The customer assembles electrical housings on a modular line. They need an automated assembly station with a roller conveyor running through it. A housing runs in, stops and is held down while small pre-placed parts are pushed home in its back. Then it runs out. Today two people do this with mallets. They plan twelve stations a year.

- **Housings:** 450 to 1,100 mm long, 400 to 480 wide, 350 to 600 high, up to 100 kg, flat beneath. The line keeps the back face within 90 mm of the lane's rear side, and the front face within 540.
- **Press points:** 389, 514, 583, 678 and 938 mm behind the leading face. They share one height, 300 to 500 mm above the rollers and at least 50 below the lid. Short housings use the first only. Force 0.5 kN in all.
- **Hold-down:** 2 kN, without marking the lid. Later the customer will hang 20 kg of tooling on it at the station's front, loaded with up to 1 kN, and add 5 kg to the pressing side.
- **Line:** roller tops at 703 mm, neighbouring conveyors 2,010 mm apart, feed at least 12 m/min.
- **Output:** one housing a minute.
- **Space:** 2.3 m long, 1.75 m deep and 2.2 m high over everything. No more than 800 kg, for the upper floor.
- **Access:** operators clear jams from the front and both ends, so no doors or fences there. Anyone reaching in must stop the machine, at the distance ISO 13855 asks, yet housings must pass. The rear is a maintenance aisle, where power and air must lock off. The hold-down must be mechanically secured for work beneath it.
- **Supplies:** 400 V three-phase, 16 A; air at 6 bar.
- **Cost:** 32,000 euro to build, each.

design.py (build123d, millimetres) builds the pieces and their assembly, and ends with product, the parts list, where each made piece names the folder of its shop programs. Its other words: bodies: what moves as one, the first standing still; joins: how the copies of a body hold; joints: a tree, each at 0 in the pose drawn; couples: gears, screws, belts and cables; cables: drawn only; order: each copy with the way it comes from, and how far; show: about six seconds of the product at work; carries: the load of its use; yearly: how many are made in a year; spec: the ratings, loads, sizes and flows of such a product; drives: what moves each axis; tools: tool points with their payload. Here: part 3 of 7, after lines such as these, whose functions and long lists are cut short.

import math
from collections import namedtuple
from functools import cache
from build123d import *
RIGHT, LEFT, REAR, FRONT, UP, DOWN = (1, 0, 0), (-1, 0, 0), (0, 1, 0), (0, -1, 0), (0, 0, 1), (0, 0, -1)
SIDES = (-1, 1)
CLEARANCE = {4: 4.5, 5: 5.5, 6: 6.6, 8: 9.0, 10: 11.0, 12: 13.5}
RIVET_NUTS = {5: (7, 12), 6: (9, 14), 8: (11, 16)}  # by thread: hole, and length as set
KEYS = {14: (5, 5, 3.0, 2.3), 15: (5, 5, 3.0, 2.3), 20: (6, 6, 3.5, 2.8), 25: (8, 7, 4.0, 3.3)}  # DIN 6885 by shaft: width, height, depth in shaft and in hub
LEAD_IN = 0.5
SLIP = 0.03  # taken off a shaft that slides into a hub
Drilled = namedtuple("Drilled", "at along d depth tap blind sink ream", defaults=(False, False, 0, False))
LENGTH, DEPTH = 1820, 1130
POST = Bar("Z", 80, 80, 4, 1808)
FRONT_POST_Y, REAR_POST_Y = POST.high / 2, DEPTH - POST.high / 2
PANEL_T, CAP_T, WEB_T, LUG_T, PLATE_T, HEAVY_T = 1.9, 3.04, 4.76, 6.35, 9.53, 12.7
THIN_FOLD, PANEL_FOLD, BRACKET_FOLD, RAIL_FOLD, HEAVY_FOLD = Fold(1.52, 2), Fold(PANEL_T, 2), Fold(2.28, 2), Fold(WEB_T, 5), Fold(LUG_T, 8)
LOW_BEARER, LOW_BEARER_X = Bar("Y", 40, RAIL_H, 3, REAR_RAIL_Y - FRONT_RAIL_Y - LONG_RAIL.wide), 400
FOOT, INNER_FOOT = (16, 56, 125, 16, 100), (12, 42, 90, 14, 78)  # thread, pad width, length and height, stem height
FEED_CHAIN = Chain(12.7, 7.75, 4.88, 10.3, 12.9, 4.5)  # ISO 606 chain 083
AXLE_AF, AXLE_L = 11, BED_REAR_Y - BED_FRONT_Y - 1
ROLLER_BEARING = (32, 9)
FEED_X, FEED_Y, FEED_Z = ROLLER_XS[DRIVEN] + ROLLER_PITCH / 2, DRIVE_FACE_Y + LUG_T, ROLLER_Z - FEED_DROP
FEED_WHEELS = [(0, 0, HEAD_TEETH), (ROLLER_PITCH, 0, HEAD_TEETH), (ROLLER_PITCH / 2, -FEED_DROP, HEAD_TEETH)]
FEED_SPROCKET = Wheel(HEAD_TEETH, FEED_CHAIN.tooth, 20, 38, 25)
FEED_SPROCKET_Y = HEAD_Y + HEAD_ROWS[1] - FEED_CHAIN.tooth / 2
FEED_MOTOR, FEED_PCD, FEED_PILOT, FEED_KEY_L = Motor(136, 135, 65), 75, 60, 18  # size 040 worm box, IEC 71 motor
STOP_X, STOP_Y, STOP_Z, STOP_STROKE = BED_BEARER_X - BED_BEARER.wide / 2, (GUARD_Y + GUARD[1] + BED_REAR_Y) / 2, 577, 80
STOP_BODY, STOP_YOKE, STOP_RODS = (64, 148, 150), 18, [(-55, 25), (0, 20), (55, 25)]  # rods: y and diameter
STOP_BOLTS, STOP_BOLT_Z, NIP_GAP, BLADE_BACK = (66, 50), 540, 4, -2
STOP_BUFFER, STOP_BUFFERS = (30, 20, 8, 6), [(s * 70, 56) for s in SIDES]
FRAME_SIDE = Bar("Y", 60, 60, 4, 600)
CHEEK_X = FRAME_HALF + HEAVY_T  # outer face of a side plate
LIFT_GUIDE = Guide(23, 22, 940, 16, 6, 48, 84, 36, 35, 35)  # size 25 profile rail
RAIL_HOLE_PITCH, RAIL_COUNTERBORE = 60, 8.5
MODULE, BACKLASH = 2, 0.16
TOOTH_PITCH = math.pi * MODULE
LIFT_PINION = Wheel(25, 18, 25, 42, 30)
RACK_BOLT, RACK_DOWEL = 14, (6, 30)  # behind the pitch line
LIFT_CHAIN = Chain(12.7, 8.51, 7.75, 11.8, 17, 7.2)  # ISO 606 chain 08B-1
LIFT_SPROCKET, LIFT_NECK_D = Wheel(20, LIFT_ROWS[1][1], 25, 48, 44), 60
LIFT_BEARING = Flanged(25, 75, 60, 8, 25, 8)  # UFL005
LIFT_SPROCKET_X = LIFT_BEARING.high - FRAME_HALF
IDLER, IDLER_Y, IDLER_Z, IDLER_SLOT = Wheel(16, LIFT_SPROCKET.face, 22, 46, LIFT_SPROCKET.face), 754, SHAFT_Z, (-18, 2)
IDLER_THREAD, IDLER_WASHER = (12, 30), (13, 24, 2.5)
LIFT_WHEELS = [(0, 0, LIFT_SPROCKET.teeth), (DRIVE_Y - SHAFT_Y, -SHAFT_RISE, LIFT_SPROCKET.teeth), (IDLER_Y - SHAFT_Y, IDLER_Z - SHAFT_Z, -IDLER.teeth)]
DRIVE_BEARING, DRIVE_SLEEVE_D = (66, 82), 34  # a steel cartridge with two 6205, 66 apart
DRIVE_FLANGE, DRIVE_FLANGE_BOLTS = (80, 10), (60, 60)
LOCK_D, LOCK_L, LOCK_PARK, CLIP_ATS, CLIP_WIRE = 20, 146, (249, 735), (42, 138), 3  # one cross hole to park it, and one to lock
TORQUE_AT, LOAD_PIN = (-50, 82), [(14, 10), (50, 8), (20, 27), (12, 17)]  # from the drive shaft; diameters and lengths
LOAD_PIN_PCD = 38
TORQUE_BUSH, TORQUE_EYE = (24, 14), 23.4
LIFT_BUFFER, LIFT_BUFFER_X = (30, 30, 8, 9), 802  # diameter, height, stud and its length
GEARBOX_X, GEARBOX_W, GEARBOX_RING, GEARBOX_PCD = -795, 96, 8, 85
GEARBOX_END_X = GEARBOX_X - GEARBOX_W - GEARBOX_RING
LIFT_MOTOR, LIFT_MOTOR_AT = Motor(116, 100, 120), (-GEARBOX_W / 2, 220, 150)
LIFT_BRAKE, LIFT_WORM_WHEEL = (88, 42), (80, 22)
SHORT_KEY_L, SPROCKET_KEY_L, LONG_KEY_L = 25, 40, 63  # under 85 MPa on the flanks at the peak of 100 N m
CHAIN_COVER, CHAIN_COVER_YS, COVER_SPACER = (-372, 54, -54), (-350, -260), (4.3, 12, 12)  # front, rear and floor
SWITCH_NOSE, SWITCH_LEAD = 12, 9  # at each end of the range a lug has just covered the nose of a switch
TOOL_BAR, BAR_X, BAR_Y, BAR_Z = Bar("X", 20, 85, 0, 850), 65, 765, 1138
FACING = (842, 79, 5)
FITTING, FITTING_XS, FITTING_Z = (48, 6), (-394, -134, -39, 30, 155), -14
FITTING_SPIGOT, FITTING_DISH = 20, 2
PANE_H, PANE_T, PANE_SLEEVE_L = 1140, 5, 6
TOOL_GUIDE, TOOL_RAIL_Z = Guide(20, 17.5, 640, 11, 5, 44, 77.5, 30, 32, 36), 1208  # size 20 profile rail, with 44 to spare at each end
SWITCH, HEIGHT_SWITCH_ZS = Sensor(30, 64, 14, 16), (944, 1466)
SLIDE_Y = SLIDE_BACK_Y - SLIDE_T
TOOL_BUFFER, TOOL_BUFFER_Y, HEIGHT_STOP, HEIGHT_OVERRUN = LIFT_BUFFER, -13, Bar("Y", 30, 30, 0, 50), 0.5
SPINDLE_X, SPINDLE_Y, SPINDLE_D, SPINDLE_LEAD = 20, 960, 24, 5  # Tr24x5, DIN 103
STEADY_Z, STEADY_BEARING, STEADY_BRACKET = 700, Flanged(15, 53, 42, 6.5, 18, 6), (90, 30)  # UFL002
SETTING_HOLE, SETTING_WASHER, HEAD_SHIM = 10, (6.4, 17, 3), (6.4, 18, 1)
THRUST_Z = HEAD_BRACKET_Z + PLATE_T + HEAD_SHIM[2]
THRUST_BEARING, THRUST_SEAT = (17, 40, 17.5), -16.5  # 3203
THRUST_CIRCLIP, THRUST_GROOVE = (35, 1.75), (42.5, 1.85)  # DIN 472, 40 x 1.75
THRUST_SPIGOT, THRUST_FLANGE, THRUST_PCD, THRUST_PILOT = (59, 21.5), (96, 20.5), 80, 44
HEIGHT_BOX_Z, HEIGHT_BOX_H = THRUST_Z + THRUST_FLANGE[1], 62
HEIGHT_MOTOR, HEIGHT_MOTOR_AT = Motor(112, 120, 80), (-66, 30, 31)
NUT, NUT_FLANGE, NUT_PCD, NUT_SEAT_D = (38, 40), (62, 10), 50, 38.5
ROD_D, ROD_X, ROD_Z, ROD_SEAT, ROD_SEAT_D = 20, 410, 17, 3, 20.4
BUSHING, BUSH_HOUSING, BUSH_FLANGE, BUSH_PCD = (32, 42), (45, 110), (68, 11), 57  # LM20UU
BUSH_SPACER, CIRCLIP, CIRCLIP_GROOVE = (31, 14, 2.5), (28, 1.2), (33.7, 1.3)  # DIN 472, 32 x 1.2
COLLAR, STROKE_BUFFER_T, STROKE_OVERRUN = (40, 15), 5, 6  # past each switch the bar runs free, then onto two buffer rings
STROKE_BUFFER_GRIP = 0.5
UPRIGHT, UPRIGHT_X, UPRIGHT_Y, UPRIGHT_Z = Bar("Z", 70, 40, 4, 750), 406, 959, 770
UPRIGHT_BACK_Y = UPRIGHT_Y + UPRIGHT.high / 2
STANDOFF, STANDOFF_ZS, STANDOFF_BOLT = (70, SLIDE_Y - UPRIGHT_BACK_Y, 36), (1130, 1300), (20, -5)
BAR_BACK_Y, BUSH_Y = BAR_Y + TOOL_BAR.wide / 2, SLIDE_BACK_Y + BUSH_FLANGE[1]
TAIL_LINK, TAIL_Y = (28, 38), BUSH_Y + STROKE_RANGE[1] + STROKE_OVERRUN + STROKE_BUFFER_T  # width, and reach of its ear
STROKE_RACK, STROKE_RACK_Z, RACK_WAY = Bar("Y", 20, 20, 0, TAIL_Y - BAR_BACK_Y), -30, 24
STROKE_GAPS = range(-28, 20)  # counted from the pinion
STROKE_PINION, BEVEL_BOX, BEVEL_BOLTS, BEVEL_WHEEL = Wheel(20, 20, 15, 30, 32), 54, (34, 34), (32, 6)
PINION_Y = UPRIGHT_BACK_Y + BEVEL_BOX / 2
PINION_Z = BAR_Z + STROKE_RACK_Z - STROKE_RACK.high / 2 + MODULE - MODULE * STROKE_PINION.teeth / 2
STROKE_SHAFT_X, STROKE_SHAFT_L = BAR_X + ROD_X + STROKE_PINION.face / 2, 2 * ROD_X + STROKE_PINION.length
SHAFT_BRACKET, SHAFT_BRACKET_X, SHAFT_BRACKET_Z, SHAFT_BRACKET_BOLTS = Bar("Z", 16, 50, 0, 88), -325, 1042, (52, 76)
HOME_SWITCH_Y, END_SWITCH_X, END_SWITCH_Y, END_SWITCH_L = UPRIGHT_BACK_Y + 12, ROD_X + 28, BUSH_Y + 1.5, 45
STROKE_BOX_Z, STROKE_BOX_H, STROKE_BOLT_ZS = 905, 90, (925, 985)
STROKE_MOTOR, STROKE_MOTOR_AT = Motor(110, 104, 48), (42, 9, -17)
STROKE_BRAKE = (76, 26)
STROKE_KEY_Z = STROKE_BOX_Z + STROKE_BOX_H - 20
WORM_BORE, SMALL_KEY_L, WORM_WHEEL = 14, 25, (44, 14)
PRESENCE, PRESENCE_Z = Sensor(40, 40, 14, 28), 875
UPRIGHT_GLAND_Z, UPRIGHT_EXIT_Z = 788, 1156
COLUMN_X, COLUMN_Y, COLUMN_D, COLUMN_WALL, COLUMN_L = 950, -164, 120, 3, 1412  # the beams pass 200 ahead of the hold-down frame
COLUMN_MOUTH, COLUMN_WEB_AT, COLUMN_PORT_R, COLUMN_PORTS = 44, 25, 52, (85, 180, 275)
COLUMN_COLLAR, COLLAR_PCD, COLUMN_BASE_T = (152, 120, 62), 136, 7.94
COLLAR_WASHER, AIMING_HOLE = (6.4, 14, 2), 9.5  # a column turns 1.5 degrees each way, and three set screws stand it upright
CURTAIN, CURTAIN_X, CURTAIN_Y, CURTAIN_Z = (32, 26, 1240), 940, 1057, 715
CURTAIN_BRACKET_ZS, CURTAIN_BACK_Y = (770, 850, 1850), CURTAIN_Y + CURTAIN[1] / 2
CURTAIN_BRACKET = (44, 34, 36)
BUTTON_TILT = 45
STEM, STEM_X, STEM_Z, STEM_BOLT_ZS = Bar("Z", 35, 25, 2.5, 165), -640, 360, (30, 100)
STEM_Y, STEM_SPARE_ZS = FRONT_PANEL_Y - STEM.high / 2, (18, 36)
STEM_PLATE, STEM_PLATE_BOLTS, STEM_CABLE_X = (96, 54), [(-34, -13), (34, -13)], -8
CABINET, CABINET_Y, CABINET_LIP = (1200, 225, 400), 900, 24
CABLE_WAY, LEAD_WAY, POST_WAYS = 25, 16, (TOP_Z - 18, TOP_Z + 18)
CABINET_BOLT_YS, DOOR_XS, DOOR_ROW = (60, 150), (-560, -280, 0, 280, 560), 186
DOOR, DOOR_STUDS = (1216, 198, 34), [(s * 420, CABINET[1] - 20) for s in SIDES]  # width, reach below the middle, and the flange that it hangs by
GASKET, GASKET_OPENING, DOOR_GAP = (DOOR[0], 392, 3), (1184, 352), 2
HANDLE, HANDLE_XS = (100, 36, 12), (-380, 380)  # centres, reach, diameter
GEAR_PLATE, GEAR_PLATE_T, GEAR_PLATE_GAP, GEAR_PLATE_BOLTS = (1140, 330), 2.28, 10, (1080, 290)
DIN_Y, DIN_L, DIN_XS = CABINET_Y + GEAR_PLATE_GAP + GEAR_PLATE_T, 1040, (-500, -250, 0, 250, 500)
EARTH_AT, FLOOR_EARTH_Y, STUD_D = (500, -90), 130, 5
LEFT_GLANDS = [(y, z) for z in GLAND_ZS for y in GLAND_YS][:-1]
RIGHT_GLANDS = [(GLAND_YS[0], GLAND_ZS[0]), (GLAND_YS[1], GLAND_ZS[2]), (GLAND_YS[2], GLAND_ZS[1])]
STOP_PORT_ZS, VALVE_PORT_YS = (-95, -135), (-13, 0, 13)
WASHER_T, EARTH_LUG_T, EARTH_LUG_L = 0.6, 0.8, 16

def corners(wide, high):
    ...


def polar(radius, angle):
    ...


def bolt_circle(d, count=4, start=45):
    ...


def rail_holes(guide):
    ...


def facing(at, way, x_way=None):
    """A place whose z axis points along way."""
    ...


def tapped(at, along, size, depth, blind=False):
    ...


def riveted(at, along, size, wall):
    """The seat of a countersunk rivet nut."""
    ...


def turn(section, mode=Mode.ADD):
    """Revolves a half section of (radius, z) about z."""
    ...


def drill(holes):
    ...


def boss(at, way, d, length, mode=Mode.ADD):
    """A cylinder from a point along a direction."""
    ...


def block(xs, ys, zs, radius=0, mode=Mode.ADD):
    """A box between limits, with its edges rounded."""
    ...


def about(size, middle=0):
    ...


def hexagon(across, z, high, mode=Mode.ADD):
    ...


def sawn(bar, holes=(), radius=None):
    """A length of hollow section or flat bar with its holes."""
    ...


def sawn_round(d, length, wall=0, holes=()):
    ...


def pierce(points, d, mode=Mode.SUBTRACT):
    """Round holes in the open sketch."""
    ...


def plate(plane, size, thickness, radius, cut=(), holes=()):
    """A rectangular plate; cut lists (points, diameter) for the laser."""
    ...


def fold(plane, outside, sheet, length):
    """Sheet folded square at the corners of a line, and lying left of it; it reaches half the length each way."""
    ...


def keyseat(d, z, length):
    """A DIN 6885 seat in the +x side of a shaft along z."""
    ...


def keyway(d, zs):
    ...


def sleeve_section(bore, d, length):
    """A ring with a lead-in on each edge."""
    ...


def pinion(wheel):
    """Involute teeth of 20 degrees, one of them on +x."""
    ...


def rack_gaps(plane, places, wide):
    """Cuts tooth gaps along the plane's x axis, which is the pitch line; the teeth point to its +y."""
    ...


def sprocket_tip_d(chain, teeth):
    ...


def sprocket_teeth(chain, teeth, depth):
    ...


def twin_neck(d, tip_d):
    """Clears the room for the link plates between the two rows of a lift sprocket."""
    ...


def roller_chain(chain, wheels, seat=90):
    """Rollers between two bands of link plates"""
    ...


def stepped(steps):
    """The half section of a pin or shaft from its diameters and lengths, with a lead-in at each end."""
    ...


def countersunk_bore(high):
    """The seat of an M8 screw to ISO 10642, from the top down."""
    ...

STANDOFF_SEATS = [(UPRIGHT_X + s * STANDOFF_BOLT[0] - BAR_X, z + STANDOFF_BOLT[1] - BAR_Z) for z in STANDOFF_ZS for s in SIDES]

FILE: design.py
UPRIGHT_BOLTS = [*[(x + BAR_X - UPRIGHT_X, z + BAR_Z - UPRIGHT_Z) for x, z in STANDOFF_SEATS], *[(0, z - UPRIGHT_Z) for z in STROKE_BOLT_ZS],
                 *[(x, PINION_Z + z - UPRIGHT_Z) for x, z in corners(*BEVEL_BOLTS)]]
UPRIGHT_RADIUS = 5
UPRIGHT_HOLES = [
    *[Drilled((x, -UPRIGHT.high / 2, z), REAR, 11, UPRIGHT.wall) for x, z in UPRIGHT_BOLTS],
    *[Drilled((x, UPRIGHT.high / 2, z), FRONT, CLEARANCE[6], UPRIGHT.wall) for x, z in UPRIGHT_BOLTS],
    *[tapped((x, -UPRIGHT.high / 2, PRESENCE_Z - UPRIGHT_Z), REAR, 4, UPRIGHT.wall) for x in about(PRESENCE.screws)],
    Drilled((0, -UPRIGHT.high / 2, PRESENCE_Z - UPRIGHT_Z), REAR, 11, UPRIGHT.wall),
    *[Drilled((s * UPRIGHT.wide / 2, 0, UPRIGHT_GLAND_Z - UPRIGHT_Z), (-s, 0, 0), 16.5, UPRIGHT.wall) for s in SIDES],
    Drilled((-UPRIGHT.wide / 2, 0, UPRIGHT_EXIT_Z - UPRIGHT_Z), RIGHT, CABLE_WAY, UPRIGHT.wall)]


def make_upright():
    return sawn(UPRIGHT, UPRIGHT_HOLES, UPRIGHT_RADIUS)


STANDOFF_HOLES = [tapped((s * STANDOFF_BOLT[0], face * STANDOFF[1] / 2, STANDOFF_BOLT[1]), (0, -face, 0), 6, 12.5, True) for s in SIDES for face in SIDES]
HOME_SWITCH_HOLES = [tapped((-STANDOFF[0] / 2, HOME_SWITCH_Y - UPRIGHT_BACK_Y - STANDOFF[1] / 2, z), RIGHT, 4, 9.5, True) for z in about(SWITCH.screws, STANDOFF_BOLT[1])]


def make_spacer_block():
    with BuildPart() as piece:
        Box(*STANDOFF)
        drill(STANDOFF_HOLES + HOME_SWITCH_HOLES)
    return piece.part


SHAFT_BRACKET_Y = SLIDE_Y - SHAFT_BRACKET.high / 2
SHAFT_BRACKET_HOLES = [
    Drilled((SHAFT_BRACKET.wide / 2, PINION_Y - SHAFT_BRACKET_Y, PINION_Z - SHAFT_BRACKET_Z), LEFT, STROKE_PINION.bore + 3, SHAFT_BRACKET.wide),
    *[tapped((SHAFT_BRACKET.wide / 2, PINION_Y - SHAFT_BRACKET_Y, z - SHAFT_BRACKET_Z), LEFT, 6, SHAFT_BRACKET.wide) for z in about(STEADY_BEARING.bolts, PINION_Z)],
    *[tapped((0, SHAFT_BRACKET.high / 2, z), FRONT, 6, 12, True) for z in SHAFT_BRACKET_BOLTS]]


def make_shaft_bracket():
    return sawn(SHAFT_BRACKET, SHAFT_BRACKET_HOLES)


STROKE_SHAFT_KEYS = [(z, SMALL_KEY_L) for z in (STROKE_PINION.length / 2, STROKE_SHAFT_X - UPRIGHT_X, STROKE_SHAFT_L - STROKE_PINION.length / 2)]


def make_stroke_shaft():
    """From its right end."""
    with BuildPart() as piece:
        boss((0, 0, 0), UP, STROKE_PINION.bore - SLIP, STROKE_SHAFT_L)
        chamfer(piece.edges().filter_by(GeomType.CIRCLE), 0.3)
        for z, length in STROKE_SHAFT_KEYS:
            keyseat(STROKE_PINION.bore, z, length)
    return piece.part


def make_stroke_pinion():
    return pinion(STROKE_PINION)


STROKE_RACK_HOLES = [tapped((0, y, 0), way, 8, 16, True) for y, way in ((0, REAR), (STROKE_RACK.length, FRONT))]
STROKE_MESH = (0, PINION_Y - BAR_BACK_Y, MODULE - STROKE_RACK.high / 2)


def make_stroke_rack():
    """From the bar's back to the rear, with the teeth beneath."""
    with BuildPart() as piece:
        block(about(STROKE_RACK.wide), (0, STROKE_RACK.length), about(STROKE_RACK.high))
        rack_gaps(Plane(STROKE_MESH, x_dir=REAR, z_dir=LEFT), [k * TOOTH_PITCH for k in STROKE_GAPS], STROKE_RACK.wide)
        drill(STROKE_RACK_HOLES)
    return piece.part


TAIL_BOLTS = [(0, ROD_Z), (0, STROKE_RACK_Z)]


def make_tail_link():
    """Holds a rack in mesh, and backs the buffer that ends the stroke; its ear trips the end switch."""
    wide, ear = TAIL_LINK
    with BuildPart() as piece:
        with BuildSketch(Plane.XZ) as outline:
            with Locations((-wide / 2, STROKE_RACK_Z - wide / 2)):
                Rectangle(wide, ROD_Z - STROKE_RACK_Z + wide / 2, align=Align.MIN)
                Rectangle(wide / 2 + ear, wide, align=Align.MIN)
            fillet(outline.vertices(), 5)
            pierce([(0, ROD_Z)], COLLAR[0], Mode.ADD)
            pierce(TAIL_BOLTS, CLEARANCE[8])
        extrude(amount=LUG_T / 2, both=True)
    return piece.part


BAR_BOLTS = [(s * ROD_X, z) for s in SIDES for _, z in TAIL_BOLTS]
TOOL_BAR_HOLES = [
    *[Drilled((x, -TOOL_BAR.wide / 2, z), REAR, CLEARANCE[8], TOOL_BAR.wide, sink=18) for x, z in BAR_BOLTS],
    *[tapped((x, -TOOL_BAR.wide / 2, FITTING_Z), REAR, 8, TOOL_BAR.wide) for x in FITTING_XS]]


def make_tool_bar():
    with BuildPart() as piece:
        add(sawn(TOOL_BAR, TOOL_BAR_HOLES))
        for s in SIDES:
            boss((s * ROD_X, TOOL_BAR.wide / 2, ROD_Z), FRONT, ROD_SEAT_D, ROD_SEAT, Mode.SUBTRACT)
    return piece.part


def make_bar_facing():
    return plate(Plane.XZ, FACING[:2], FACING[2], 2, [([(x, FITTING_Z) for x in FITTING_XS], FITTING_SPIGOT + 0.5)])


FITTING_SECTION = [
    (4.5, -FACING[2]), (FITTING_SPIGOT / 2 - LEAD_IN, -FACING[2]), (FITTING_SPIGOT / 2, LEAD_IN - FACING[2]), (FITTING_SPIGOT / 2, 0),
    (FITTING[0] / 2, 0), (FITTING[0] / 2, FITTING[1] - 2), (FITTING[0] / 2 - 2, FITTING[1]), (16, FITTING[1]), (14, FITTING[1] - FITTING_DISH),
    *countersunk_bore(FITTING[1] - FITTING_DISH)]


def make_press_button():
    """A dished anvil; its spigot passes through the facing and seats on the bar."""
    with BuildPart() as piece:
        turn(FITTING_SECTION)
    return piece.part


# ================================================================ light guard, button stand and cabinet
PORTS = [polar(COLUMN_PORT_R, angle) for angle in COLUMN_PORTS]
COLLAR_BOLTS, COLUMN_JACKS = bolt_circle(COLLAR_PCD, 3, 60), bolt_circle(COLLAR_PCD, 3, 73)
COLUMN_HOLES = [tapped((x, y, z), way, 6, 18) for x, y in PORTS for z, way in ((0, UP), (COLUMN_L, DOWN))]


def column_outline():
    """Round behind, and cut flat at the mouth on +x."""
    Circle(COLUMN_D / 2)
    with Locations((COLUMN_MOUTH, 0)):
        Rectangle(COLUMN_D, COLUMN_D, align=(Align.MIN, Align.CENTER), mode=Mode.SUBTRACT)


def make_mirror_column():
    inner = COLUMN_D / 2 - COLUMN_WALL
    with BuildPart() as piece:
        with BuildSketch() as section:
            column_outline()
            Circle(inner, mode=Mode.SUBTRACT)
            with Locations((COLUMN_WEB_AT, 0)):
                Rectangle(COLUMN_WALL, 2 * math.sqrt(inner ** 2 - COLUMN_WEB_AT ** 2) + 4, align=(Align.MAX, Align.CENTER))
            with Locations(*PORTS):
                Circle(6)
            fillet([v for v in section.vertices() if v.X > COLUMN_WEB_AT / 2], 0.8)
            fillet([v for v in section.vertices() if any(abs((Vector(v) - port).length - 6) < 0.01 for port in PORTS) and Vector(v).length > inner - 0.01], 1.5)
            pierce(PORTS, 5)
        extrude(amount=COLUMN_L)
        drill(COLUMN_HOLES)
    return piece.part


COLUMN_CAP_HOLES = [Drilled((x, y, WEB_T), DOWN, CLEARANCE[6], WEB_T, sink=13.5) for x, y in PORTS]


def make_column_cap():
    with BuildPart() as piece:
        with BuildSketch():
            column_outline()
        extrude(amount=WEB_T)
        drill(COLUMN_CAP_HOLES)
    return piece.part


COLUMN_BASE_HOLES = [*[Drilled((x, y, 0), UP, CLEARANCE[6], COLUMN_BASE_T, sink=13.5) for x, y in PORTS],
                     *[Drilled((x, y, 0), UP, AIMING_HOLE, COLUMN_BASE_T) for x, y in COLLAR_BOLTS],
                     *[tapped((x, y, 0), UP, 6, COLUMN_BASE_T) for x, y in COLUMN_JACKS]]


def make_column_base():
    with BuildPart() as piece:
        boss((0, 0, 0), UP, COLUMN_COLLAR[0], COLUMN_BASE_T)
        drill(COLUMN_BASE_HOLES)
    return piece.part


COLLAR_SECTION = sleeve_section(COLUMN_COLLAR[1], COLUMN_COLLAR[0], COLUMN_COLLAR[2])
COLLAR_HOLES = [Drilled((x, y, 0), UP, 7, COLUMN_COLLAR[2]) for x, y in COLLAR_BOLTS]


def make_column_collar():
    with BuildPart() as piece:
        turn(COLLAR_SECTION)
        drill(COLLAR_HOLES)
    return piece.part


def make_curtain_bracket():
    """About the corner between the right post's outer face and the strip's back."""
    reach, leg, high = CURTAIN_BRACKET
    with BuildPart() as piece:
        fold(Plane.XY, [(0, leg), (0, 0), (reach, 0)], BRACKET_FOLD, high)
        boss((0, REAR_POST_Y - CURTAIN_BACK_Y, 0), RIGHT, 5, BRACKET_FOLD.thickness, Mode.SUBTRACT)
        boss((CURTAIN_X - LENGTH / 2, 0, 0), REAR, 5, BRACKET_FOLD.thickness, Mode.SUBTRACT)
    return piece.part


STEM_HOLES = [*[riveted((0, STEM.high / 2, z), FRONT, 5, STEM.wall) for z in STEM_BOLT_ZS], *[Drilled((0, -STEM.high / 2, z), REAR, 6, STEM.wall) for z in STEM_SPARE_ZS]]


def make_button_stem():
    with BuildPart() as piece:
        add(sawn(STEM._replace(length=STEM.length + STEM.high), STEM_HOLES))
        split(bisect_by=Plane(Pos(0, 0, STEM.length) * Rot(BUTTON_TILT, 0, 0)), keep=Keep.BOTTOM)
    return piece.part


def make_stem_plate():
    with BuildPart() as piece:
        with BuildSketch():
            with Locations((0, -10)):
                RectangleRounded(*STEM_PLATE, 4)
            pierce([(0, -4)], 18)
            pierce(STEM_PLATE_BOLTS, CLEARANCE[4])
        extrude(amount=CAP_T)
    return piece.part


def make_cabinet_body():
    """Back, roof and floor in one sheet, about the middle of the back."""
    wide, deep, half = CABINET[0], CABINET[1], CABINET[2] / 2
    t = THIN_FOLD.thickness
    with BuildPart() as piece:
        fold(Plane.YZ, [(deep, half - CABINET_LIP), (deep, half), (0, half), (0, -half), (deep, -half), (deep, CABINET_LIP - half)], THIN_FOLD, wide)
        for x, z in corners(*GEAR_PLATE_BOLTS):
            boss((x, 0, z), REAR, 7.1, t, Mode.SUBTRACT)
        for x, z in DOOR_BOLTS:
            boss((x, deep, z), FRONT, 6.4, t, Mode.SUBTRACT)
        for x, y in CABINET_BOLTS:
            boss((x, y, -half), UP, 10, t, Mode.SUBTRACT)
        for x, y in DOOR_STUDS:
            boss((x, y, half), DOWN, STUD_D, t, Mode.SUBTRACT)
        boss((EARTH_AT[0], FLOOR_EARTH_Y, -half), UP, STUD_D, t, Mode.SUBTRACT)
    return piece.part


DOOR_BOLTS = [(x, s * DOOR_ROW) for x in DOOR_XS for s in SIDES]
CABINET_BOLTS = [(s * LOW_BEARER_X, y) for s in SIDES for y in CABINET_BOLT_YS]


def cabinet_end(glands):
    return plate(Plane.YZ, CABINET[1:], THIN_FOLD.thickness, sum(THIN_FOLD), [([(y - CABINET[1] / 2, z) for y, z in glands], 16.5)])


def make_left_cabinet_end():
    return cabinet_end(LEFT_GLANDS)


def make_right_cabinet_end():
    return cabinet_end(RIGHT_GLANDS)


HANDLE_BOLTS = [(x, z) for x in HANDLE_XS for z in about(HANDLE[0])]


def make_cabinet_door():
    """About the middle of its inner face. Unscrewed, it still hangs by its flange on two studs in the cabinet's roof."""
    wide, below, flange = DOOR
    t = THIN_FOLD.thickness
    top = CABINET[2] / 2 + t
    with BuildPart() as piece:
        fold(Plane.YZ, [(t, -below), (t, top), (-flange, top)], THIN_FOLD, wide)
        with BuildSketch(Plane.XZ):
            for points, d in ((DOOR_BOLTS, 6.6), (HANDLE_BOLTS, CLEARANCE[5]), ([EARTH_AT], STUD_D)):
                pierce(points, d, Mode.ADD)
        extrude(amount=-t, mode=Mode.SUBTRACT)
        with BuildSketch(Plane.XY.offset(top)):
            pierce([(x, y - CABINET[1] - DOOR_GAP) for x, y in DOOR_STUDS], STUD_D + 3, Mode.ADD)
        extrude(amount=-t, mode=Mode.SUBTRACT)
    return piece.part


def make_door_gasket():
    with BuildPart() as piece:
        with BuildSketch(Plane.XZ):
            RectangleRounded(*GASKET[:2], 4)
            RectangleRounded(*GASKET_OPENING, 4, mode=Mode.SUBTRACT)
            pierce(DOOR_BOLTS, 7)
        extrude(amount=GASKET[2])
    return piece.part


def make_mounting_plate():
    return plate(Plane.XZ, GEAR_PLATE, GEAR_PLATE_T, 4, [(corners(*GEAR_PLATE_BOLTS), 6), ([(x, 0) for x in DIN_XS], 6.4), ([EARTH_AT], STUD_D)])


# ================================================================ bought parts
CAP_HEADS = {4: (7, 3), 5: (8.5, 4), 6: (10, 5), 8: (13, 6), 10: (16, 8)}  # ISO 4762: head, key
BUTTON_HEADS = {4: (7.6, 2.2, 2.5), 5: (9.5, 2.75, 3), 8: (14, 4.4, 5)}  # ISO 7380: head, height, key
NUTS = {5: (8, 4.7), 6: (10, 5.2), 8: (13, 6.8), 12: (18, 10.8), 16: (24, 8)}  # ISO 4032, and ISO 4035 for M16


@cache
def make_screw(standard):
    """The head bears on z = 0, and the shank points down."""
    kind, size = standard.split(" M")
    d, length = map(int, size.split("x"))
    tip = [(0, -length), (d / 2 - 0.5, -length), (d / 2, 0.5 - length)]
    with BuildPart() as piece:
        if kind == "ISO4762":
            head, key = CAP_HEADS[d]
            turn([*tip, (d / 2, 0), (head / 2, 0), (head / 2, 0.9 * d), (head / 2 - 0.1 * d, d), (0, d)])
            hexagon(key, 0.45 * d, d, Mode.SUBTRACT)
        elif kind == "ISO7380":
            head, high, key = BUTTON_HEADS[d]
            turn([*tip, (d / 2, 0), (head / 2, 0), (head / 2, 0.15 * high), (0.45 * head, 0.4 * high), (0.2 * head, high), (0, high)])
            hexagon(key, 0.4 * high, high, Mode.SUBTRACT)
        elif kind == "ISO10642":
            turn([*tip, (d / 2, -0.62 * d), (1.12 * d, 0), (0, 0)])
            hexagon(CAP_HEADS[d][1] - 1, -0.44 * d, d, Mode.SUBTRACT)
        else:
            turn([*tip, (d / 2, 0), (0, 0)])
            hexagon(d / 2, -0.39 * d, d, Mode.SUBTRACT)
    return piece.part


def nut(d, across, high):
    with BuildPart() as piece:
        hexagon(across, 0, high)
        Hole(d / 2)
    return piece.part


def make_bearing_nut():
    return nut(8, *NUTS[8])


def make_earth_nut():
    return nut(5, *NUTS[5])


def make_foot_nut():
    return nut(16, *NUTS[16])


def make_inner_foot_nut():
    return nut(12, *NUTS[12])


def make_idler_nut():
    return nut(12, *NUTS[12])


def make_steady_nut():
    return nut(6, *NUTS[6])


def make_gland_nut():
    return nut(16, 20, 4)


def make_isolator_nut():
    return nut(22, 30, 5)


def make_inlet_nut():
    return nut(5, *NUTS[5])


def make_switch_nut():
    return nut(SWITCH_NOSE, 17, 4)

def rivet_nut(size):
    """Flush with the wall at z = 0."""
    r, bore, length = RIVET_NUTS[size][0] / 2, size / 2, RIVET_NUTS[size][1]
    with BuildPart() as piece:
        turn([(bore, -length), (r, -length), (r, -1), (r + 1, 0), (bore + 0.4, 0), (bore + 0.4, size + 1 - length), (bore, size + 1 - length)])
    return piece.part


def make_small_rivet_nut():
    return rivet_nut(5)


def make_rivet_nut():
    return rivet_nut(6)


def make_large_rivet_nut():
    return rivet_nut(8)


def make_earth_stud():
    return sawn_round(STUD_D, 12)


def make_hanging_stud():
    """Its ribbed head is pressed onto the back of the sheet at z = 0."""
    with BuildPart() as piece:
        boss((0, 0, 0), UP, STUD_D, 12)
        boss((0, 0, 0), DOWN, 7.8, 1.1)
    return piece.part


def make_earth_weld_stud():
    return sawn_round(STUD_D, 10)


def ring(bore, d, length):
    return sawn_round(d, length, (d - bore) / 2)


def make_rack_dowel():
    with BuildPart() as piece:
        turn(stepped([RACK_DOWEL]))
    return piece.part


def circlip(d, bore, thickness):
    """As it sits in its groove."""
    with BuildPart() as piece:
        with BuildSketch():
            Circle(d / 2)
            Circle(bore / 2, mode=Mode.SUBTRACT)
            Rectangle(d, d / 4, align=(Align.MIN, Align.CENTER), mode=Mode.SUBTRACT)
        extrude(amount=thickness / 2, both=True)
    return piece.part


def make_circlip():
    return circlip(CIRCLIP_GROOVE[0], *CIRCLIP)


def make_thrust_circlip():
    return circlip(THRUST_GROOVE[0], *THRUST_CIRCLIP)


def make_collar_washer():
    return ring(*COLLAR_WASHER)


def make_setting_washer():
    return ring(*SETTING_WASHER)


def make_head_shim():
    return ring(*HEAD_SHIM)


def make_idler_washer():
    return ring(*IDLER_WASHER)


def make_cover_spacer():
    return ring(*COVER_SPACER)


def make_lock_washer():
    return ring(5.3, 10, WASHER_T)


def make_earth_lug():
    with BuildPart() as piece:
        boss((0, 0, 0), UP, 10, EARTH_LUG_T)
        block((0, EARTH_LUG_L), about(5), (0, EARTH_LUG_T))
        boss((EARTH_LUG_L, 0, 2.6), LEFT, 4.6, 8)
        Hole(2.65)
    return piece.part


def make_pane_sleeve():
    with BuildPart() as piece:
        turn([(2.2, 0), (3.5, 0), (3.5, PANE_T), (8, PANE_T), (8, PANE_SLEEVE_L), (2.2, PANE_SLEEVE_L)])
    return piece.part


def grommet(hole):
    """For a wall of 4 under z = 0."""
    bore, lip = hole / 2 - 1, hole / 2 + 2
    with BuildPart() as piece:
        turn([(bore, -5.5), (lip - 1.5, -5.5), (lip, -4), (hole / 2, -4), (hole / 2, 0), (lip, 0), (lip - 1.5, 1.5), (bore, 1.5)])
    return piece.part


def make_grommet():
    return grommet(CABLE_WAY)


def make_small_grommet():
    return grommet(LEAD_WAY)


def foot_pad(foot):
    """An oblong pad with an anchor hole in its toe, which points to the front."""
    thread, wide, long, high, _ = foot
    with BuildPart() as piece:
        with BuildSketch():
            with Locations((0, (wide - long) / 2)):
                SlotOverall(long, wide, rotation=90)
        extrude(amount=high)
        fillet(piece.edges().group_by(Axis.Z)[-1], high / 3)
        turn([(0, high), (0.38 * wide, high), (0.8 * thread, 1.6 * high), (0, 1.6 * high)])
        boss((0, 0, high / 2), UP, thread, 2 * high, Mode.SUBTRACT)
        boss((0, wide - long, 0), UP, 0.8 * thread, high, Mode.SUBTRACT)
    return piece.part


def foot_stem(foot):
    thread, _, _, high, top = foot
    with BuildPart() as piece:
        boss((0, 0, high / 2), UP, thread, top - high / 2)
        hexagon(thread + 3, 1.6 * high, thread / 2)
    return piece.part


def make_foot_pad():
    return foot_pad(FOOT)


def make_foot_stem():
    return foot_stem(FOOT)


def make_inner_foot_pad():
    return foot_pad(INNER_FOOT)


def make_inner_foot_stem():
    return foot_stem(INNER_FOOT)


def make_roller_bearing_outer():
    return ring(20.5, *ROLLER_BEARING)


def make_roller_bearing_inner():
    """Hexagon bore; the ring stands out of the roller as its spacer."""
    with BuildPart() as piece:
        boss((0, 0, -1.7), UP, 20.4, ROLLER_BEARING[1] + 1.7)
        hexagon(AXLE_AF + 0.1, -2, 12, Mode.SUBTRACT)
    return piece.part


def make_thrust_bearing_outer():
    return ring(26.1, *THRUST_BEARING[1:])


def make_thrust_bearing_inner():
    return ring(THRUST_BEARING[0], 26, THRUST_BEARING[2])


def make_spindle_locknut():
    with BuildPart() as piece:
        add(ring(THRUST_BEARING[0], 28, 8.5))
        with PolarLocations(14, 4):
            Box(4, 4, 20, mode=Mode.SUBTRACT)
    return piece.part


def flange_housing(unit):
    """A two-bolt bearing flange on z = 0, with its bolts along x."""
    ear, r = 1.25 * unit.screw, unit.wide / 2
    lean = math.degrees(math.acos((r - ear) / (unit.bolts / 2)))
    (a, b), (c, d) = polar(r, lean), polar(ear, lean)
    c += unit.bolts / 2
    with BuildPart() as piece:
        with BuildSketch():
            with BuildLine():
                for s in SIDES:
                    ThreePointArc((-a, s * b), (0, s * r), (a, s * b))
                    ThreePointArc((s * c, -d), (s * (unit.bolts / 2 + ear), 0), (s * c, d))
                    Line((a, s * b), (c, s * d))
                    Line((-a, s * b), (-c, s * d))
            make_face()
            pierce([(x, 0) for x in about(unit.bolts)], unit.screw + 1.5)
        extrude(amount=unit.foot, dir=UP)
        boss((0, 0, 0), UP, unit.wide - 4, 0.68 * unit.high)
        Hole(unit.bore / 2 + 5.05)
    return piece.part


def collar_screw_z(unit):
    return 0.84 * unit.high


def flange_insert(unit):
    """The bearing's inner ring with its locking collar."""
    a, b, step = unit.bore / 2, unit.bore / 2 + 5, 0.68 * unit.high + 0.1
    with BuildPart() as piece:
        turn([(a, 2), (b, 2), (b, step), (b + 2, step), (b + 2, unit.high), (a, unit.high)])
        boss((0, 0, collar_screw_z(unit)), REAR, 4, b + 2, Mode.SUBTRACT)
    return piece.part


def make_lift_bearing_flange():
    return flange_housing(LIFT_BEARING)


def make_lift_bearing_insert():
    return flange_insert(LIFT_BEARING)


def make_steady_bearing_flange():
    return flange_housing(STEADY_BEARING)


def make_steady_bearing_insert():
    return flange_insert(STEADY_BEARING)


DRIVE_FLANGE_Z = CHEEK_X + LIFT_SPROCKET_X


def make_drive_bearing_housing():
    """From its end at the sprocket; the flange bears on the outside of the left side plate."""
    with BuildPart() as piece:
        turn(sleeve_section(DRIVE_SLEEVE_D + 0.1, *DRIVE_BEARING))
        with BuildSketch(Plane.XY.offset(DRIVE_FLANGE_Z - 1)):
            RectangleRounded(DRIVE_FLANGE[0], DRIVE_FLANGE[0], 8)
            pierce([(0, 0)], DRIVE_BEARING[0] - 2)
            pierce(corners(*DRIVE_FLANGE_BOLTS), CLEARANCE[8])
        extrude(amount=DRIVE_FLANGE[1])
    return piece.part


def make_drive_bearing_sleeve():
    """Both inner rings and their spacer; it stands 1 out of the housing at each end."""
    return ring(LIFT_SPROCKET.bore, DRIVE_SLEEVE_D, DRIVE_BEARING[1] + 2)


def make_idler_sprocket():
    tip_d = sprocket_tip_d(LIFT_CHAIN, IDLER.teeth)
    with BuildPart() as piece:
        add(ring(IDLER.bore + 0.1, tip_d, IDLER.face))
        sprocket_teeth(LIFT_CHAIN, IDLER.teeth, IDLER.face)
        twin_neck(IDLER.hub, tip_d)
    return piece.part


def make_idler_stud():
    """From its threaded end; a hexagon key holds it while the nut is tightened."""
    steps = [IDLER_THREAD, (32, LIFT_BEARING.high - 0.1), (IDLER.bore, IDLER.length + 0.2), (28, 4)]
    with BuildPart() as piece:
        turn(stepped(steps))
        hexagon(10, sum(length for _, length in steps) - 8, 8, Mode.SUBTRACT)
    return piece.part


def make_load_pin():
    """Holds the torque arm, and so measures the lift's force behind the worm gears."""
    with BuildPart() as piece:
        turn(stepped(LOAD_PIN))
        with Locations(*bolt_circle(LOAD_PIN_PCD)):
            Hole(CLEARANCE[5] / 2)
    return piece.part


def make_pin_knob():
    with BuildPart() as piece:
        turn([(0, -12), (4, -12), (4, 0), (14, 0), (14, 3), (9, 6), (9, 12), (16, 16), (16, 24), (0, 24)])
        fillet(piece.edges().sort_by(Axis.Z)[-1], 5)
    return piece.part


def make_pin_clip():
    """Its straight leg lies along x in the pin's cross hole, and its bowed leg springs round the pin."""
    r, eye = (LOCK_D + CLIP_WIRE) / 2, -1.5 * LOCK_D
    x, y = polar(r, 45)
    with BuildPart() as piece:
        with BuildLine() as wire:
            Line((0.8 * LOCK_D, 0), (eye, 0))
            ThreePointArc((eye, 0), (eye - r / 2, r / 2), (eye, r))
            Line((eye, r), (0, r))
            RadiusArc((0, r), (x, y), r)
        with BuildSketch(Plane.YZ.offset(0.8 * LOCK_D)):
            Circle(CLIP_WIRE / 2)
        sweep(path=wire.line)
    return piece.part


def make_door_handle():
    """A bow on z = 0, with its feet along y."""
    centres, reach, d = HANDLE
    with BuildPart() as piece:
        with BuildLine(Plane.YZ) as bow:
            FilletPolyline((-centres / 2, 0), (-centres / 2, reach), (centres / 2, reach), (centres / 2, 0), radius=16)
        with BuildSketch():
            pierce([(0, -centres / 2)], d, Mode.ADD)
        sweep(path=bow.line)
        for y in about(centres):
            boss((0, y, 0), UP, 5, 12, Mode.SUBTRACT)
    return piece.part


def key(d, length):
    """As it lies in the +x side of a shaft along z."""
    wide, high, deep, _ = KEYS[d]
    with BuildPart() as piece:
        with BuildSketch(Plane.YZ.offset(d / 2 - deep)):
            SlotOverall(length, wide, rotation=90)
        extrude(amount=high)
    return piece.part


def make_feed_key():
    return key(FEED_SPROCKET.bore, FEED_KEY_L)


def make_lift_key():
    return key(LIFT_PINION.bore, SHORT_KEY_L)


def make_sprocket_key():
    return key(LIFT_SPROCKET.bore, SPROCKET_KEY_L)


def make_gearbox_key():
    return key(LIFT_PINION.bore, LONG_KEY_L)


def make_small_key():
    return key(WORM_BORE, SMALL_KEY_L)


def make_pinion_key():
    return key(STROKE_PINION.bore, SMALL_KEY_L)


def make_chain_loop():
    return roller_chain(FEED_CHAIN, FEED_WHEELS[:2])


def make_feed_chain():
    return roller_chain(FEED_CHAIN, FEED_WHEELS)


def make_lift_chain():
    return roller_chain(LIFT_CHAIN, LIFT_WHEELS, 0)


def rail_section(guide, play=0.0):
    half, top = guide.rail_w / 2 + play, guide.rail_h + play
    flank = [(half, 0), (half, 0.3 * guide.rail_h), (half - 3, 0.45 * guide.rail_h), (half - 3, 0.55 * guide.rail_h), (half, 0.7 * guide.rail_h), (half, top)]
    return [*flank, *[(-x, z) for x, z in flank[::-1]]]


def profile_rail(guide):
    """Along y about its middle, on z = 0."""
    with BuildPart() as piece:
        with BuildSketch(Plane.XZ):
            Polygon(*rail_section(guide), align=None)
        extrude(amount=guide.length / 2, both=True)
        with Locations(*[(0, y, guide.rail_h) for y in rail_holes(guide)]):
            CounterBoreHole(guide.screw / 2 + 0.5, CAP_HEADS[guide.screw][0] / 2 + 0.5, RAIL_COUNTERBORE)
    return piece.part


def rail_block(guide):
    """The steel body between two wiper caps, as it sits on a rail on z = 0."""
    with BuildPart() as piece:
        block(about(guide.block_w), about(0.7 * guide.block_l), (5, guide.height))
        block(about(guide.block_w - 2), about(guide.block_l), (5.5, guide.height - 1))
        with BuildSketch(Plane.XZ):
            Polygon(*rail_section(guide, 0.04), align=None)
        extrude(amount=guide.block_l, both=True, mode=Mode.SUBTRACT)
        with Locations(*[(x, y, guide.height) for x, y in corners(guide.across, guide.along)]):
            Hole(guide.screw / 2, 1.5 * guide.screw)
    return piece.part


def make_lift_rail():
    return profile_rail(LIFT_GUIDE)


def make_lift_block():
    return rail_block(LIFT_GUIDE)


def make_tool_rail():
    return profile_rail(TOOL_GUIDE)


def make_tool_block():
    return rail_block(TOOL_GUIDE)


def buffer(d, high, stud, stud_length):
    with BuildPart() as piece:
        boss((0, 0, 0), UP, d, high)
        fillet(piece.edges().sort_by(Axis.Z)[-1], 3)
        boss((0, 0, 0), DOWN, stud, stud_length)
    return piece.part


def make_lift_buffer():
    return buffer(*LIFT_BUFFER)


def make_tool_buffer():
    return buffer(*TOOL_BUFFER)


def make_stop_buffer():
    return buffer(*STOP_BUFFER)


def make_stroke_buffer():
    return ring(ROD_D - STROKE_BUFFER_GRIP, COLLAR[0], STROKE_BUFFER_T)


def ribbed_plug(tube, holes=()):
    """Its ribs are moulded 1 mm over the tube's bore, and are drawn as pressed in"""
    wide, high = tube.wide - 2 * tube.wall, tube.high - 2 * tube.wall
    with BuildPart() as piece:
        with BuildSketch():
            RectangleRounded(tube.wide - 2, tube.high - 2, 2 * tube.wall - 1)
        extrude(amount=3)
        block(about(wide - 3), about(high - 3), (-15, 0))
        with BuildSketch(*[Plane.XY.offset(z) for z in (-5, -9, -13)]):
            RectangleRounded(wide, high, tube.wall)
        extrude(amount=1.5)
        block(about(wide - 7), about(high - 7), (-15, 0), mode=Mode.SUBTRACT)
        drill(holes)
    return piece.part


def make_tube_plug():
    return ribbed_plug(FRAME_SIDE)


def make_post_plug():
    return ribbed_plug(POST)


def make_stem_bush():
    return ribbed_plug(STEM, [Drilled((STEM_CABLE_X, 0, 0), UP, 6.4, 3)])


SPINDLE_SHOULDER_Z = THRUST_Z + THRUST_SEAT
SPINDLE_KEY_Z = HEIGHT_BOX_Z + HEIGHT_BOX_H / 2


def make_lead_screw():
    """From the shoulder under the thrust bearing."""
    r, low, top = SPINDLE_D / 2, STEADY_Z + 4 - SPINDLE_SHOULDER_Z, HEIGHT_BOX_Z + HEIGHT_BOX_H - SPINDLE_SHOULDER_Z
    start, journal, end = low + 30, THRUST_BEARING[0] / 2, (WORM_BORE - SLIP) / 2
    turns = [start + 3 + k * SPINDLE_LEAD for k in range(int(-start / SPINDLE_LEAD) - 1)]
    thread = [p for z in turns for p in ((r, z), (r - 2.5, z + 1.5), (r, z + 3))]
    with BuildPart() as piece:
        turn([(0, low), (STEADY_BEARING.bore / 2 - 1, low), (STEADY_BEARING.bore / 2, low + 1), (STEADY_BEARING.bore / 2, start), (r, start), *thread,
              (r, 0), (journal, 0), (journal, 28), (end, 28), (end, top - 1), (end - 1, top), (0, top)])
        keyseat(WORM_BORE, SPINDLE_KEY_Z - SPINDLE_SHOULDER_Z, SMALL_KEY_L)
    return piece.part


def make_lead_nut():
    with BuildPart() as piece:
        boss((0, 0, 0), UP, *NUT_FLANGE)
        boss((0, 0, 0), DOWN, *NUT)
        Hole(SPINDLE_D / 2 + 0.1)
        with Locations(*bolt_circle(NUT_PCD)):
            Hole(3)
    return piece.part


def make_torque_bush():
    return ring(LOAD_PIN[3][0] + 0.1, *TORQUE_BUSH)


def make_ball_bushing():
    return ring(ROD_D + 0.04, *BUSHING)


def make_stop_collar():
    with BuildPart() as piece:
        add(ring(ROD_D, *COLLAR))
        block((0, COLLAR[0]), about(1.5), (0, COLLAR[1]), mode=Mode.SUBTRACT)
        boss((15, -6, COLLAR[1] / 2), REAR, 6, 12)
    return piece.part


# ---------------------------------------------------------------- gearmotors
def stator(at, way, motor, fins=24):
    """A motor's frame with its end shields, from its flange along way."""
    with BuildSketch(Plane(facing(at, way))) as section:
        Circle(motor.d / 2 - (7 if fins else 1))
        if fins:
            with PolarLocations(motor.d / 2 - 5, fins):
                Rectangle(9, 3)
    extrude(section.sketch, motor.length)
    for start in (0, motor.length - 10):
        boss(Vector(at) + Vector(way) * start, way, motor.d, 10)


def cowl(motor):
    """The fan cowl, from the motor's tail up; its rim grips the end shield."""
    r = motor.d / 2
    with BuildPart() as piece:
        boss((0, 0, -6), UP, motor.d + 3, motor.cowl + 6)
        fillet(piece.edges().sort_by(Axis.Z)[-1], 16)
        turn([(0, -6), (r, -6), (r, motor.cowl - 16), (r - 14, motor.cowl - 1.5), (0, motor.cowl - 1.5)], Mode.SUBTRACT)
        with BuildSketch(Plane.XY.offset(motor.cowl)):
            with PolarLocations(0.48 * r, 12):
                SlotOverall(0.42 * r, 5)
        extrude(amount=-2, mode=Mode.SUBTRACT)
    return piece.part


def brake(d, high):
    """Friction plate, lined rotor, armature and magnet body on the motor's tail."""
    r = d / 2
    with BuildPart() as piece:
        turn([(0, 0), (r, 0), (r, 2), (r - 10, 2), (r - 10, 7), (r, 7), (r, 11), (r - 3, 11), (r - 3, 12), (r, 12), (r, high), (0, high)])
        for x, y in bolt_circle(d - 9, 3):
            boss((x, y, 0), UP, 7, high + 3)
    return piece.part


def encoder(d, high):
    with BuildPart() as piece:
        turn([(0, 0), (d / 3, 0), (d / 3, 3), (d / 2, 3), (d / 2, high - 2), (d / 2 - 2, high), (0, high)])
    return piece.part


def hollow_output(bore, d, length, wheel, wheel_z):
    """A gearbox's keyed sleeve with the blank of its worm wheel."""
    with BuildPart() as piece:
        turn(sleeve_section(bore, d, length))
        add(Pos(0, 0, wheel_z - wheel[1] / 2) * ring(d - 2, *wheel))
        keyway(bore, (0, length))
    return piece.part


def wheel_room(middle, way, wheel):
    boss(Vector(middle) - Vector(way) * (wheel[1] / 2 + 0.1), way, wheel[0] + 2, wheel[1] + 0.2, Mode.SUBTRACT)


def make_feed_gearmotor():
    """About the output on the mounting face; the worm lies below the wheel and the motor to the left."""
    with BuildPart() as piece:
        block((-50, 50), (4, 74), (-72, 50), 8)
        boss((0, 0, 0), REAR, 90, 78)
        boss((0, 0, 0), FRONT, FEED_PILOT, 3)
        boss((-50, 39, -40), LEFT, 56, 22)
        boss((-72, 39, -40), LEFT, 70, 14)
        stator((-86, 39, -40), LEFT, FEED_MOTOR)
        add(facing((-86 - FEED_MOTOR.length, 39, -40), LEFT) * cowl(FEED_MOTOR))
        block((-195, -110), (95, 145), (-82, 2), 5)
        boss((0, -3, 0), REAR, 30.1, 73, Mode.SUBTRACT)
        for x, z in bolt_circle(FEED_PCD):
            boss((x, 0, z), REAR, 6, 12, Mode.SUBTRACT)
    return piece.part


def make_feed_output():
    """From the sprocket's face into the gearbox."""
    reach = FEED_Y - FEED_SPROCKET_Y
    with BuildPart() as piece:
        turn(stepped([(FEED_SPROCKET.bore - SLIP, FEED_SPROCKET.length), (24, reach - FEED_SPROCKET.length - 4), (30, 73.9)]))
        keyseat(FEED_SPROCKET.bore, FEED_SPROCKET.length / 2, FEED_KEY_L)
    return piece.part


def make_lift_gearmotor():
    """About the output on the inner face. A first worm stage behind the main box stands the motor upright."""
    x, y, z = LIFT_MOTOR_AT
    worm = 50
    with BuildPart() as piece:
        block((-GEARBOX_W, 0), (-82, 72), (-78, 87), 5)
        for zs in ((-68, -52), (56, 76)):
            for ys in ((-72, -40), (32, 62)):
                block((-GEARBOX_W, 14 - GEARBOX_W), ys, zs, mode=Mode.SUBTRACT)
        for zs in ((-78, -56), (58, 87)):
            block((-GEARBOX_W, 0), (-86, -74), zs, 3)
        boss((x, -80, worm), FRONT, 54, 9)
        boss((14 - GEARBOX_W, 0, 0), LEFT, 122, 14 + GEARBOX_RING)
        boss((x, 70, worm), REAR, 80, 10)
        boss((x, 78, worm), REAR, 140, 18)
        boss((x, 96, worm), REAR, 84, 70)
        block(about(76, x), (160, y + 36), (0, 96), 10)
        block(about(84, x), (156, y + 40), (-4, 6), 3)
        add(Pos(x, y, 94) * turn([(0, 0), (54, 0), (54, 16), (42, 18), (42, 28), (54, z - 94), (0, z - 94)], Mode.PRIVATE))
        stator(LIFT_MOTOR_AT, UP, LIFT_MOTOR, 0)
        block(about(60, x + 4), (y - 70, y - 40), (z + 12, z + 88))
        block(about(84, x + 4), (y - 104, y - 61), (z, z + 116), 8)
        with BuildSketch(Plane((x + 4, y - 90, z + 58), x_dir=RIGHT, z_dir=FRONT)):  # the seam of the terminal box's lid
            Rectangle(90, 122)
            RectangleRounded(82, 114, 7, mode=Mode.SUBTRACT)
        extrude(amount=1, mode=Mode.SUBTRACT)
        for a, b in corners(58, 90):
            boss((x + 4 + a, y - 104, z + 58 + b), FRONT, 8, 2)
        boss((0, 0, 0), LEFT, 40.1, GEARBOX_W + GEARBOX_RING, Mode.SUBTRACT)
        boss((-GEARBOX_W - GEARBOX_RING, 0, 0), RIGHT, 100, 6, Mode.SUBTRACT)
        wheel_room((x, 0, 0), LEFT, LIFT_WORM_WHEEL)
        for a, b in bolt_circle(GEARBOX_PCD):
            boss((0, a, b), LEFT, 8, 14, Mode.SUBTRACT)
    return piece.part


LIFT_OUTPUT_L = LIFT_SPROCKET_X - DRIVE_BEARING[1] - 2 - GEARBOX_END_X


def make_lift_output():
    return hollow_output(LIFT_SPROCKET.bore, 40, LIFT_OUTPUT_L, LIFT_WORM_WHEEL, GEARBOX_RING + GEARBOX_W / 2)


def make_lift_seal():
    return ring(40.1, 100, 5)


def make_lift_cowl():
    return cowl(LIFT_MOTOR)


def make_lift_brake():
    return brake(*LIFT_BRAKE)


def make_lift_encoder():
    return encoder(58, 38)


def make_height_gearmotor():
    """About the upright output on the mounting face; the motor lies to the left."""
    x, y, z = HEIGHT_MOTOR_AT
    with BuildPart() as piece:
        block((-42, 42), (-42, 58), (4, HEIGHT_BOX_H), 8)
        boss((0, 0, 0), UP, THRUST_FLANGE[0], 14)
        boss((0, 0, 0), DOWN, THRUST_PILOT - 0.1, 2)
        boss((0, 0, HEIGHT_BOX_H), UP, 44, 16)
        boss((-40, y, z), LEFT, 50, -x - 40)
        stator(HEIGHT_MOTOR_AT, LEFT, HEIGHT_MOTOR)
        block((x - 74, x + 8), about(74, y), (z + 46, z + 89), 6)
        boss((0, 0, -2), UP, 25.1, HEIGHT_BOX_H + 4, Mode.SUBTRACT)
        wheel_room((0, 0, HEIGHT_BOX_H / 2), UP, WORM_WHEEL)
        for a, b in bolt_circle(THRUST_PCD):
            boss((a, b, 0), UP, 6, 15, Mode.SUBTRACT)
    return piece.part


def make_height_output():
    return hollow_output(WORM_BORE, 25, HEIGHT_BOX_H, WORM_WHEEL, HEIGHT_BOX_H / 2)


def make_height_cowl():
    return cowl(HEIGHT_MOTOR)


def make_height_brake():
    return brake(76, 32)


def make_height_encoder():
    return encoder(38, 40)


def make_stroke_gearmotor():
    """About the foot of the upright output. The round first stage stands to the left, the motor to the right."""
    _, y, z = STROKE_MOTOR_AT
    face = UPRIGHT_BACK_Y - PINION_Y
    with BuildPart() as piece:
        block((-48, 44), (face, 37), (0, STROKE_BOX_H), 4)
        add(facing((-81, 23, 40), FRONT) * turn([(0, 0), (62, 0), (66, 4), (66, 26), (58, 28), (56, 42), (40, 50), (24, 50), (22, 56), (0, 56)], Mode.PRIVATE))
        for a, b in bolt_circle(96, 6, 0):
            boss((a - 81, -13, b + 40), FRONT, 10, 12)
        boss((-72, y, z - 12), RIGHT, 56, 114)
        stator(STROKE_MOTOR_AT, RIGHT, STROKE_MOTOR)
        block((-80, -12), (face + 2, 35), (-104, -30), 16)
        boss((0, 0, -0.1), UP, 25.1, STROKE_BOX_H + 1, Mode.SUBTRACT)
        wheel_room((0, 0, STROKE_BOX_H / 2), UP, WORM_WHEEL)
        for at in STROKE_BOLT_ZS:
            boss((0, face, at - STROKE_BOX_Z), REAR, 6, 14, Mode.SUBTRACT)
    return piece.part


def make_stroke_output():
    return hollow_output(WORM_BORE, 25, STROKE_BOX_H, WORM_WHEEL, STROKE_BOX_H / 2)


def make_stroke_cowl():
    return cowl(STROKE_MOTOR)


def make_stroke_brake():
    return brake(*STROKE_BRAKE)


def make_stroke_encoder():
    return encoder(44, 17)


BEVEL_NECK_Z, BEVEL_INPUT_Z, BEVEL_OUTPUT_X = STROKE_BOX_Z + STROKE_BOX_H + 2 - PINION_Z, -16, 20


def make_bevel_gearbox():
    """About the crossing of its shafts: the neck points down, and the hollow output lies along x."""
    half = BEVEL_BOX / 2
    with BuildPart() as piece:
        block(*3 * [about(BEVEL_BOX)], 2)
        boss((0, 0, 0), DOWN, 44, -BEVEL_NECK_Z)
        boss((0, 0, 0), DOWN, 20.1, -BEVEL_NECK_Z, Mode.SUBTRACT)
        boss((half, 0, 0), LEFT, 24.1, BEVEL_BOX, Mode.SUBTRACT)
        wheel_room((0, 0, BEVEL_INPUT_Z), UP, BEVEL_WHEEL)
        wheel_room((BEVEL_OUTPUT_X, 0, 0), RIGHT, BEVEL_WHEEL)
        for x, z in corners(*BEVEL_BOLTS):
            boss((x, -half, z), REAR, 6, 12, Mode.SUBTRACT)
    return piece.part


def make_bevel_input():
    """Its keyed end stands in the gearmotor's hollow output."""
    end, neck = 40, BEVEL_INPUT_Z - BEVEL_WHEEL[1] / 2 - BEVEL_NECK_Z
    with BuildPart() as piece:
        turn([(r, z + BEVEL_NECK_Z - end) for r, z in stepped([(WORM_BORE - SLIP, end), (20, neck), BEVEL_WHEEL])])
        keyseat(WORM_BORE, STROKE_KEY_Z - PINION_Z, SMALL_KEY_L)
    return piece.part


def make_bevel_output():
    return hollow_output(STROKE_PINION.bore, 24, BEVEL_BOX, BEVEL_WHEEL, BEVEL_BOX / 2 - BEVEL_OUTPUT_X)


# ---------------------------------------------------------------- air
def make_stop_cylinder():
    """From the top of its mounting face."""
    thick, wide, high = STOP_BODY
    with BuildPart() as piece:
        block((-thick, 0), about(wide), (-high, 0), 2)
        for y, d in STOP_RODS:
            boss((-thick / 2, y, 0), DOWN, d + 0.1, high - 4, Mode.SUBTRACT)
        for y, z in corners(*STOP_BOLTS):
            boss((0, y, STOP_BOLT_Z + z - STOP_Z), LEFT, CLEARANCE[8], thick, Mode.SUBTRACT)
        for z in STOP_PORT_ZS:
            boss((-thick / 2, wide / 2, z), REAR, 12, 14)
    return piece.part
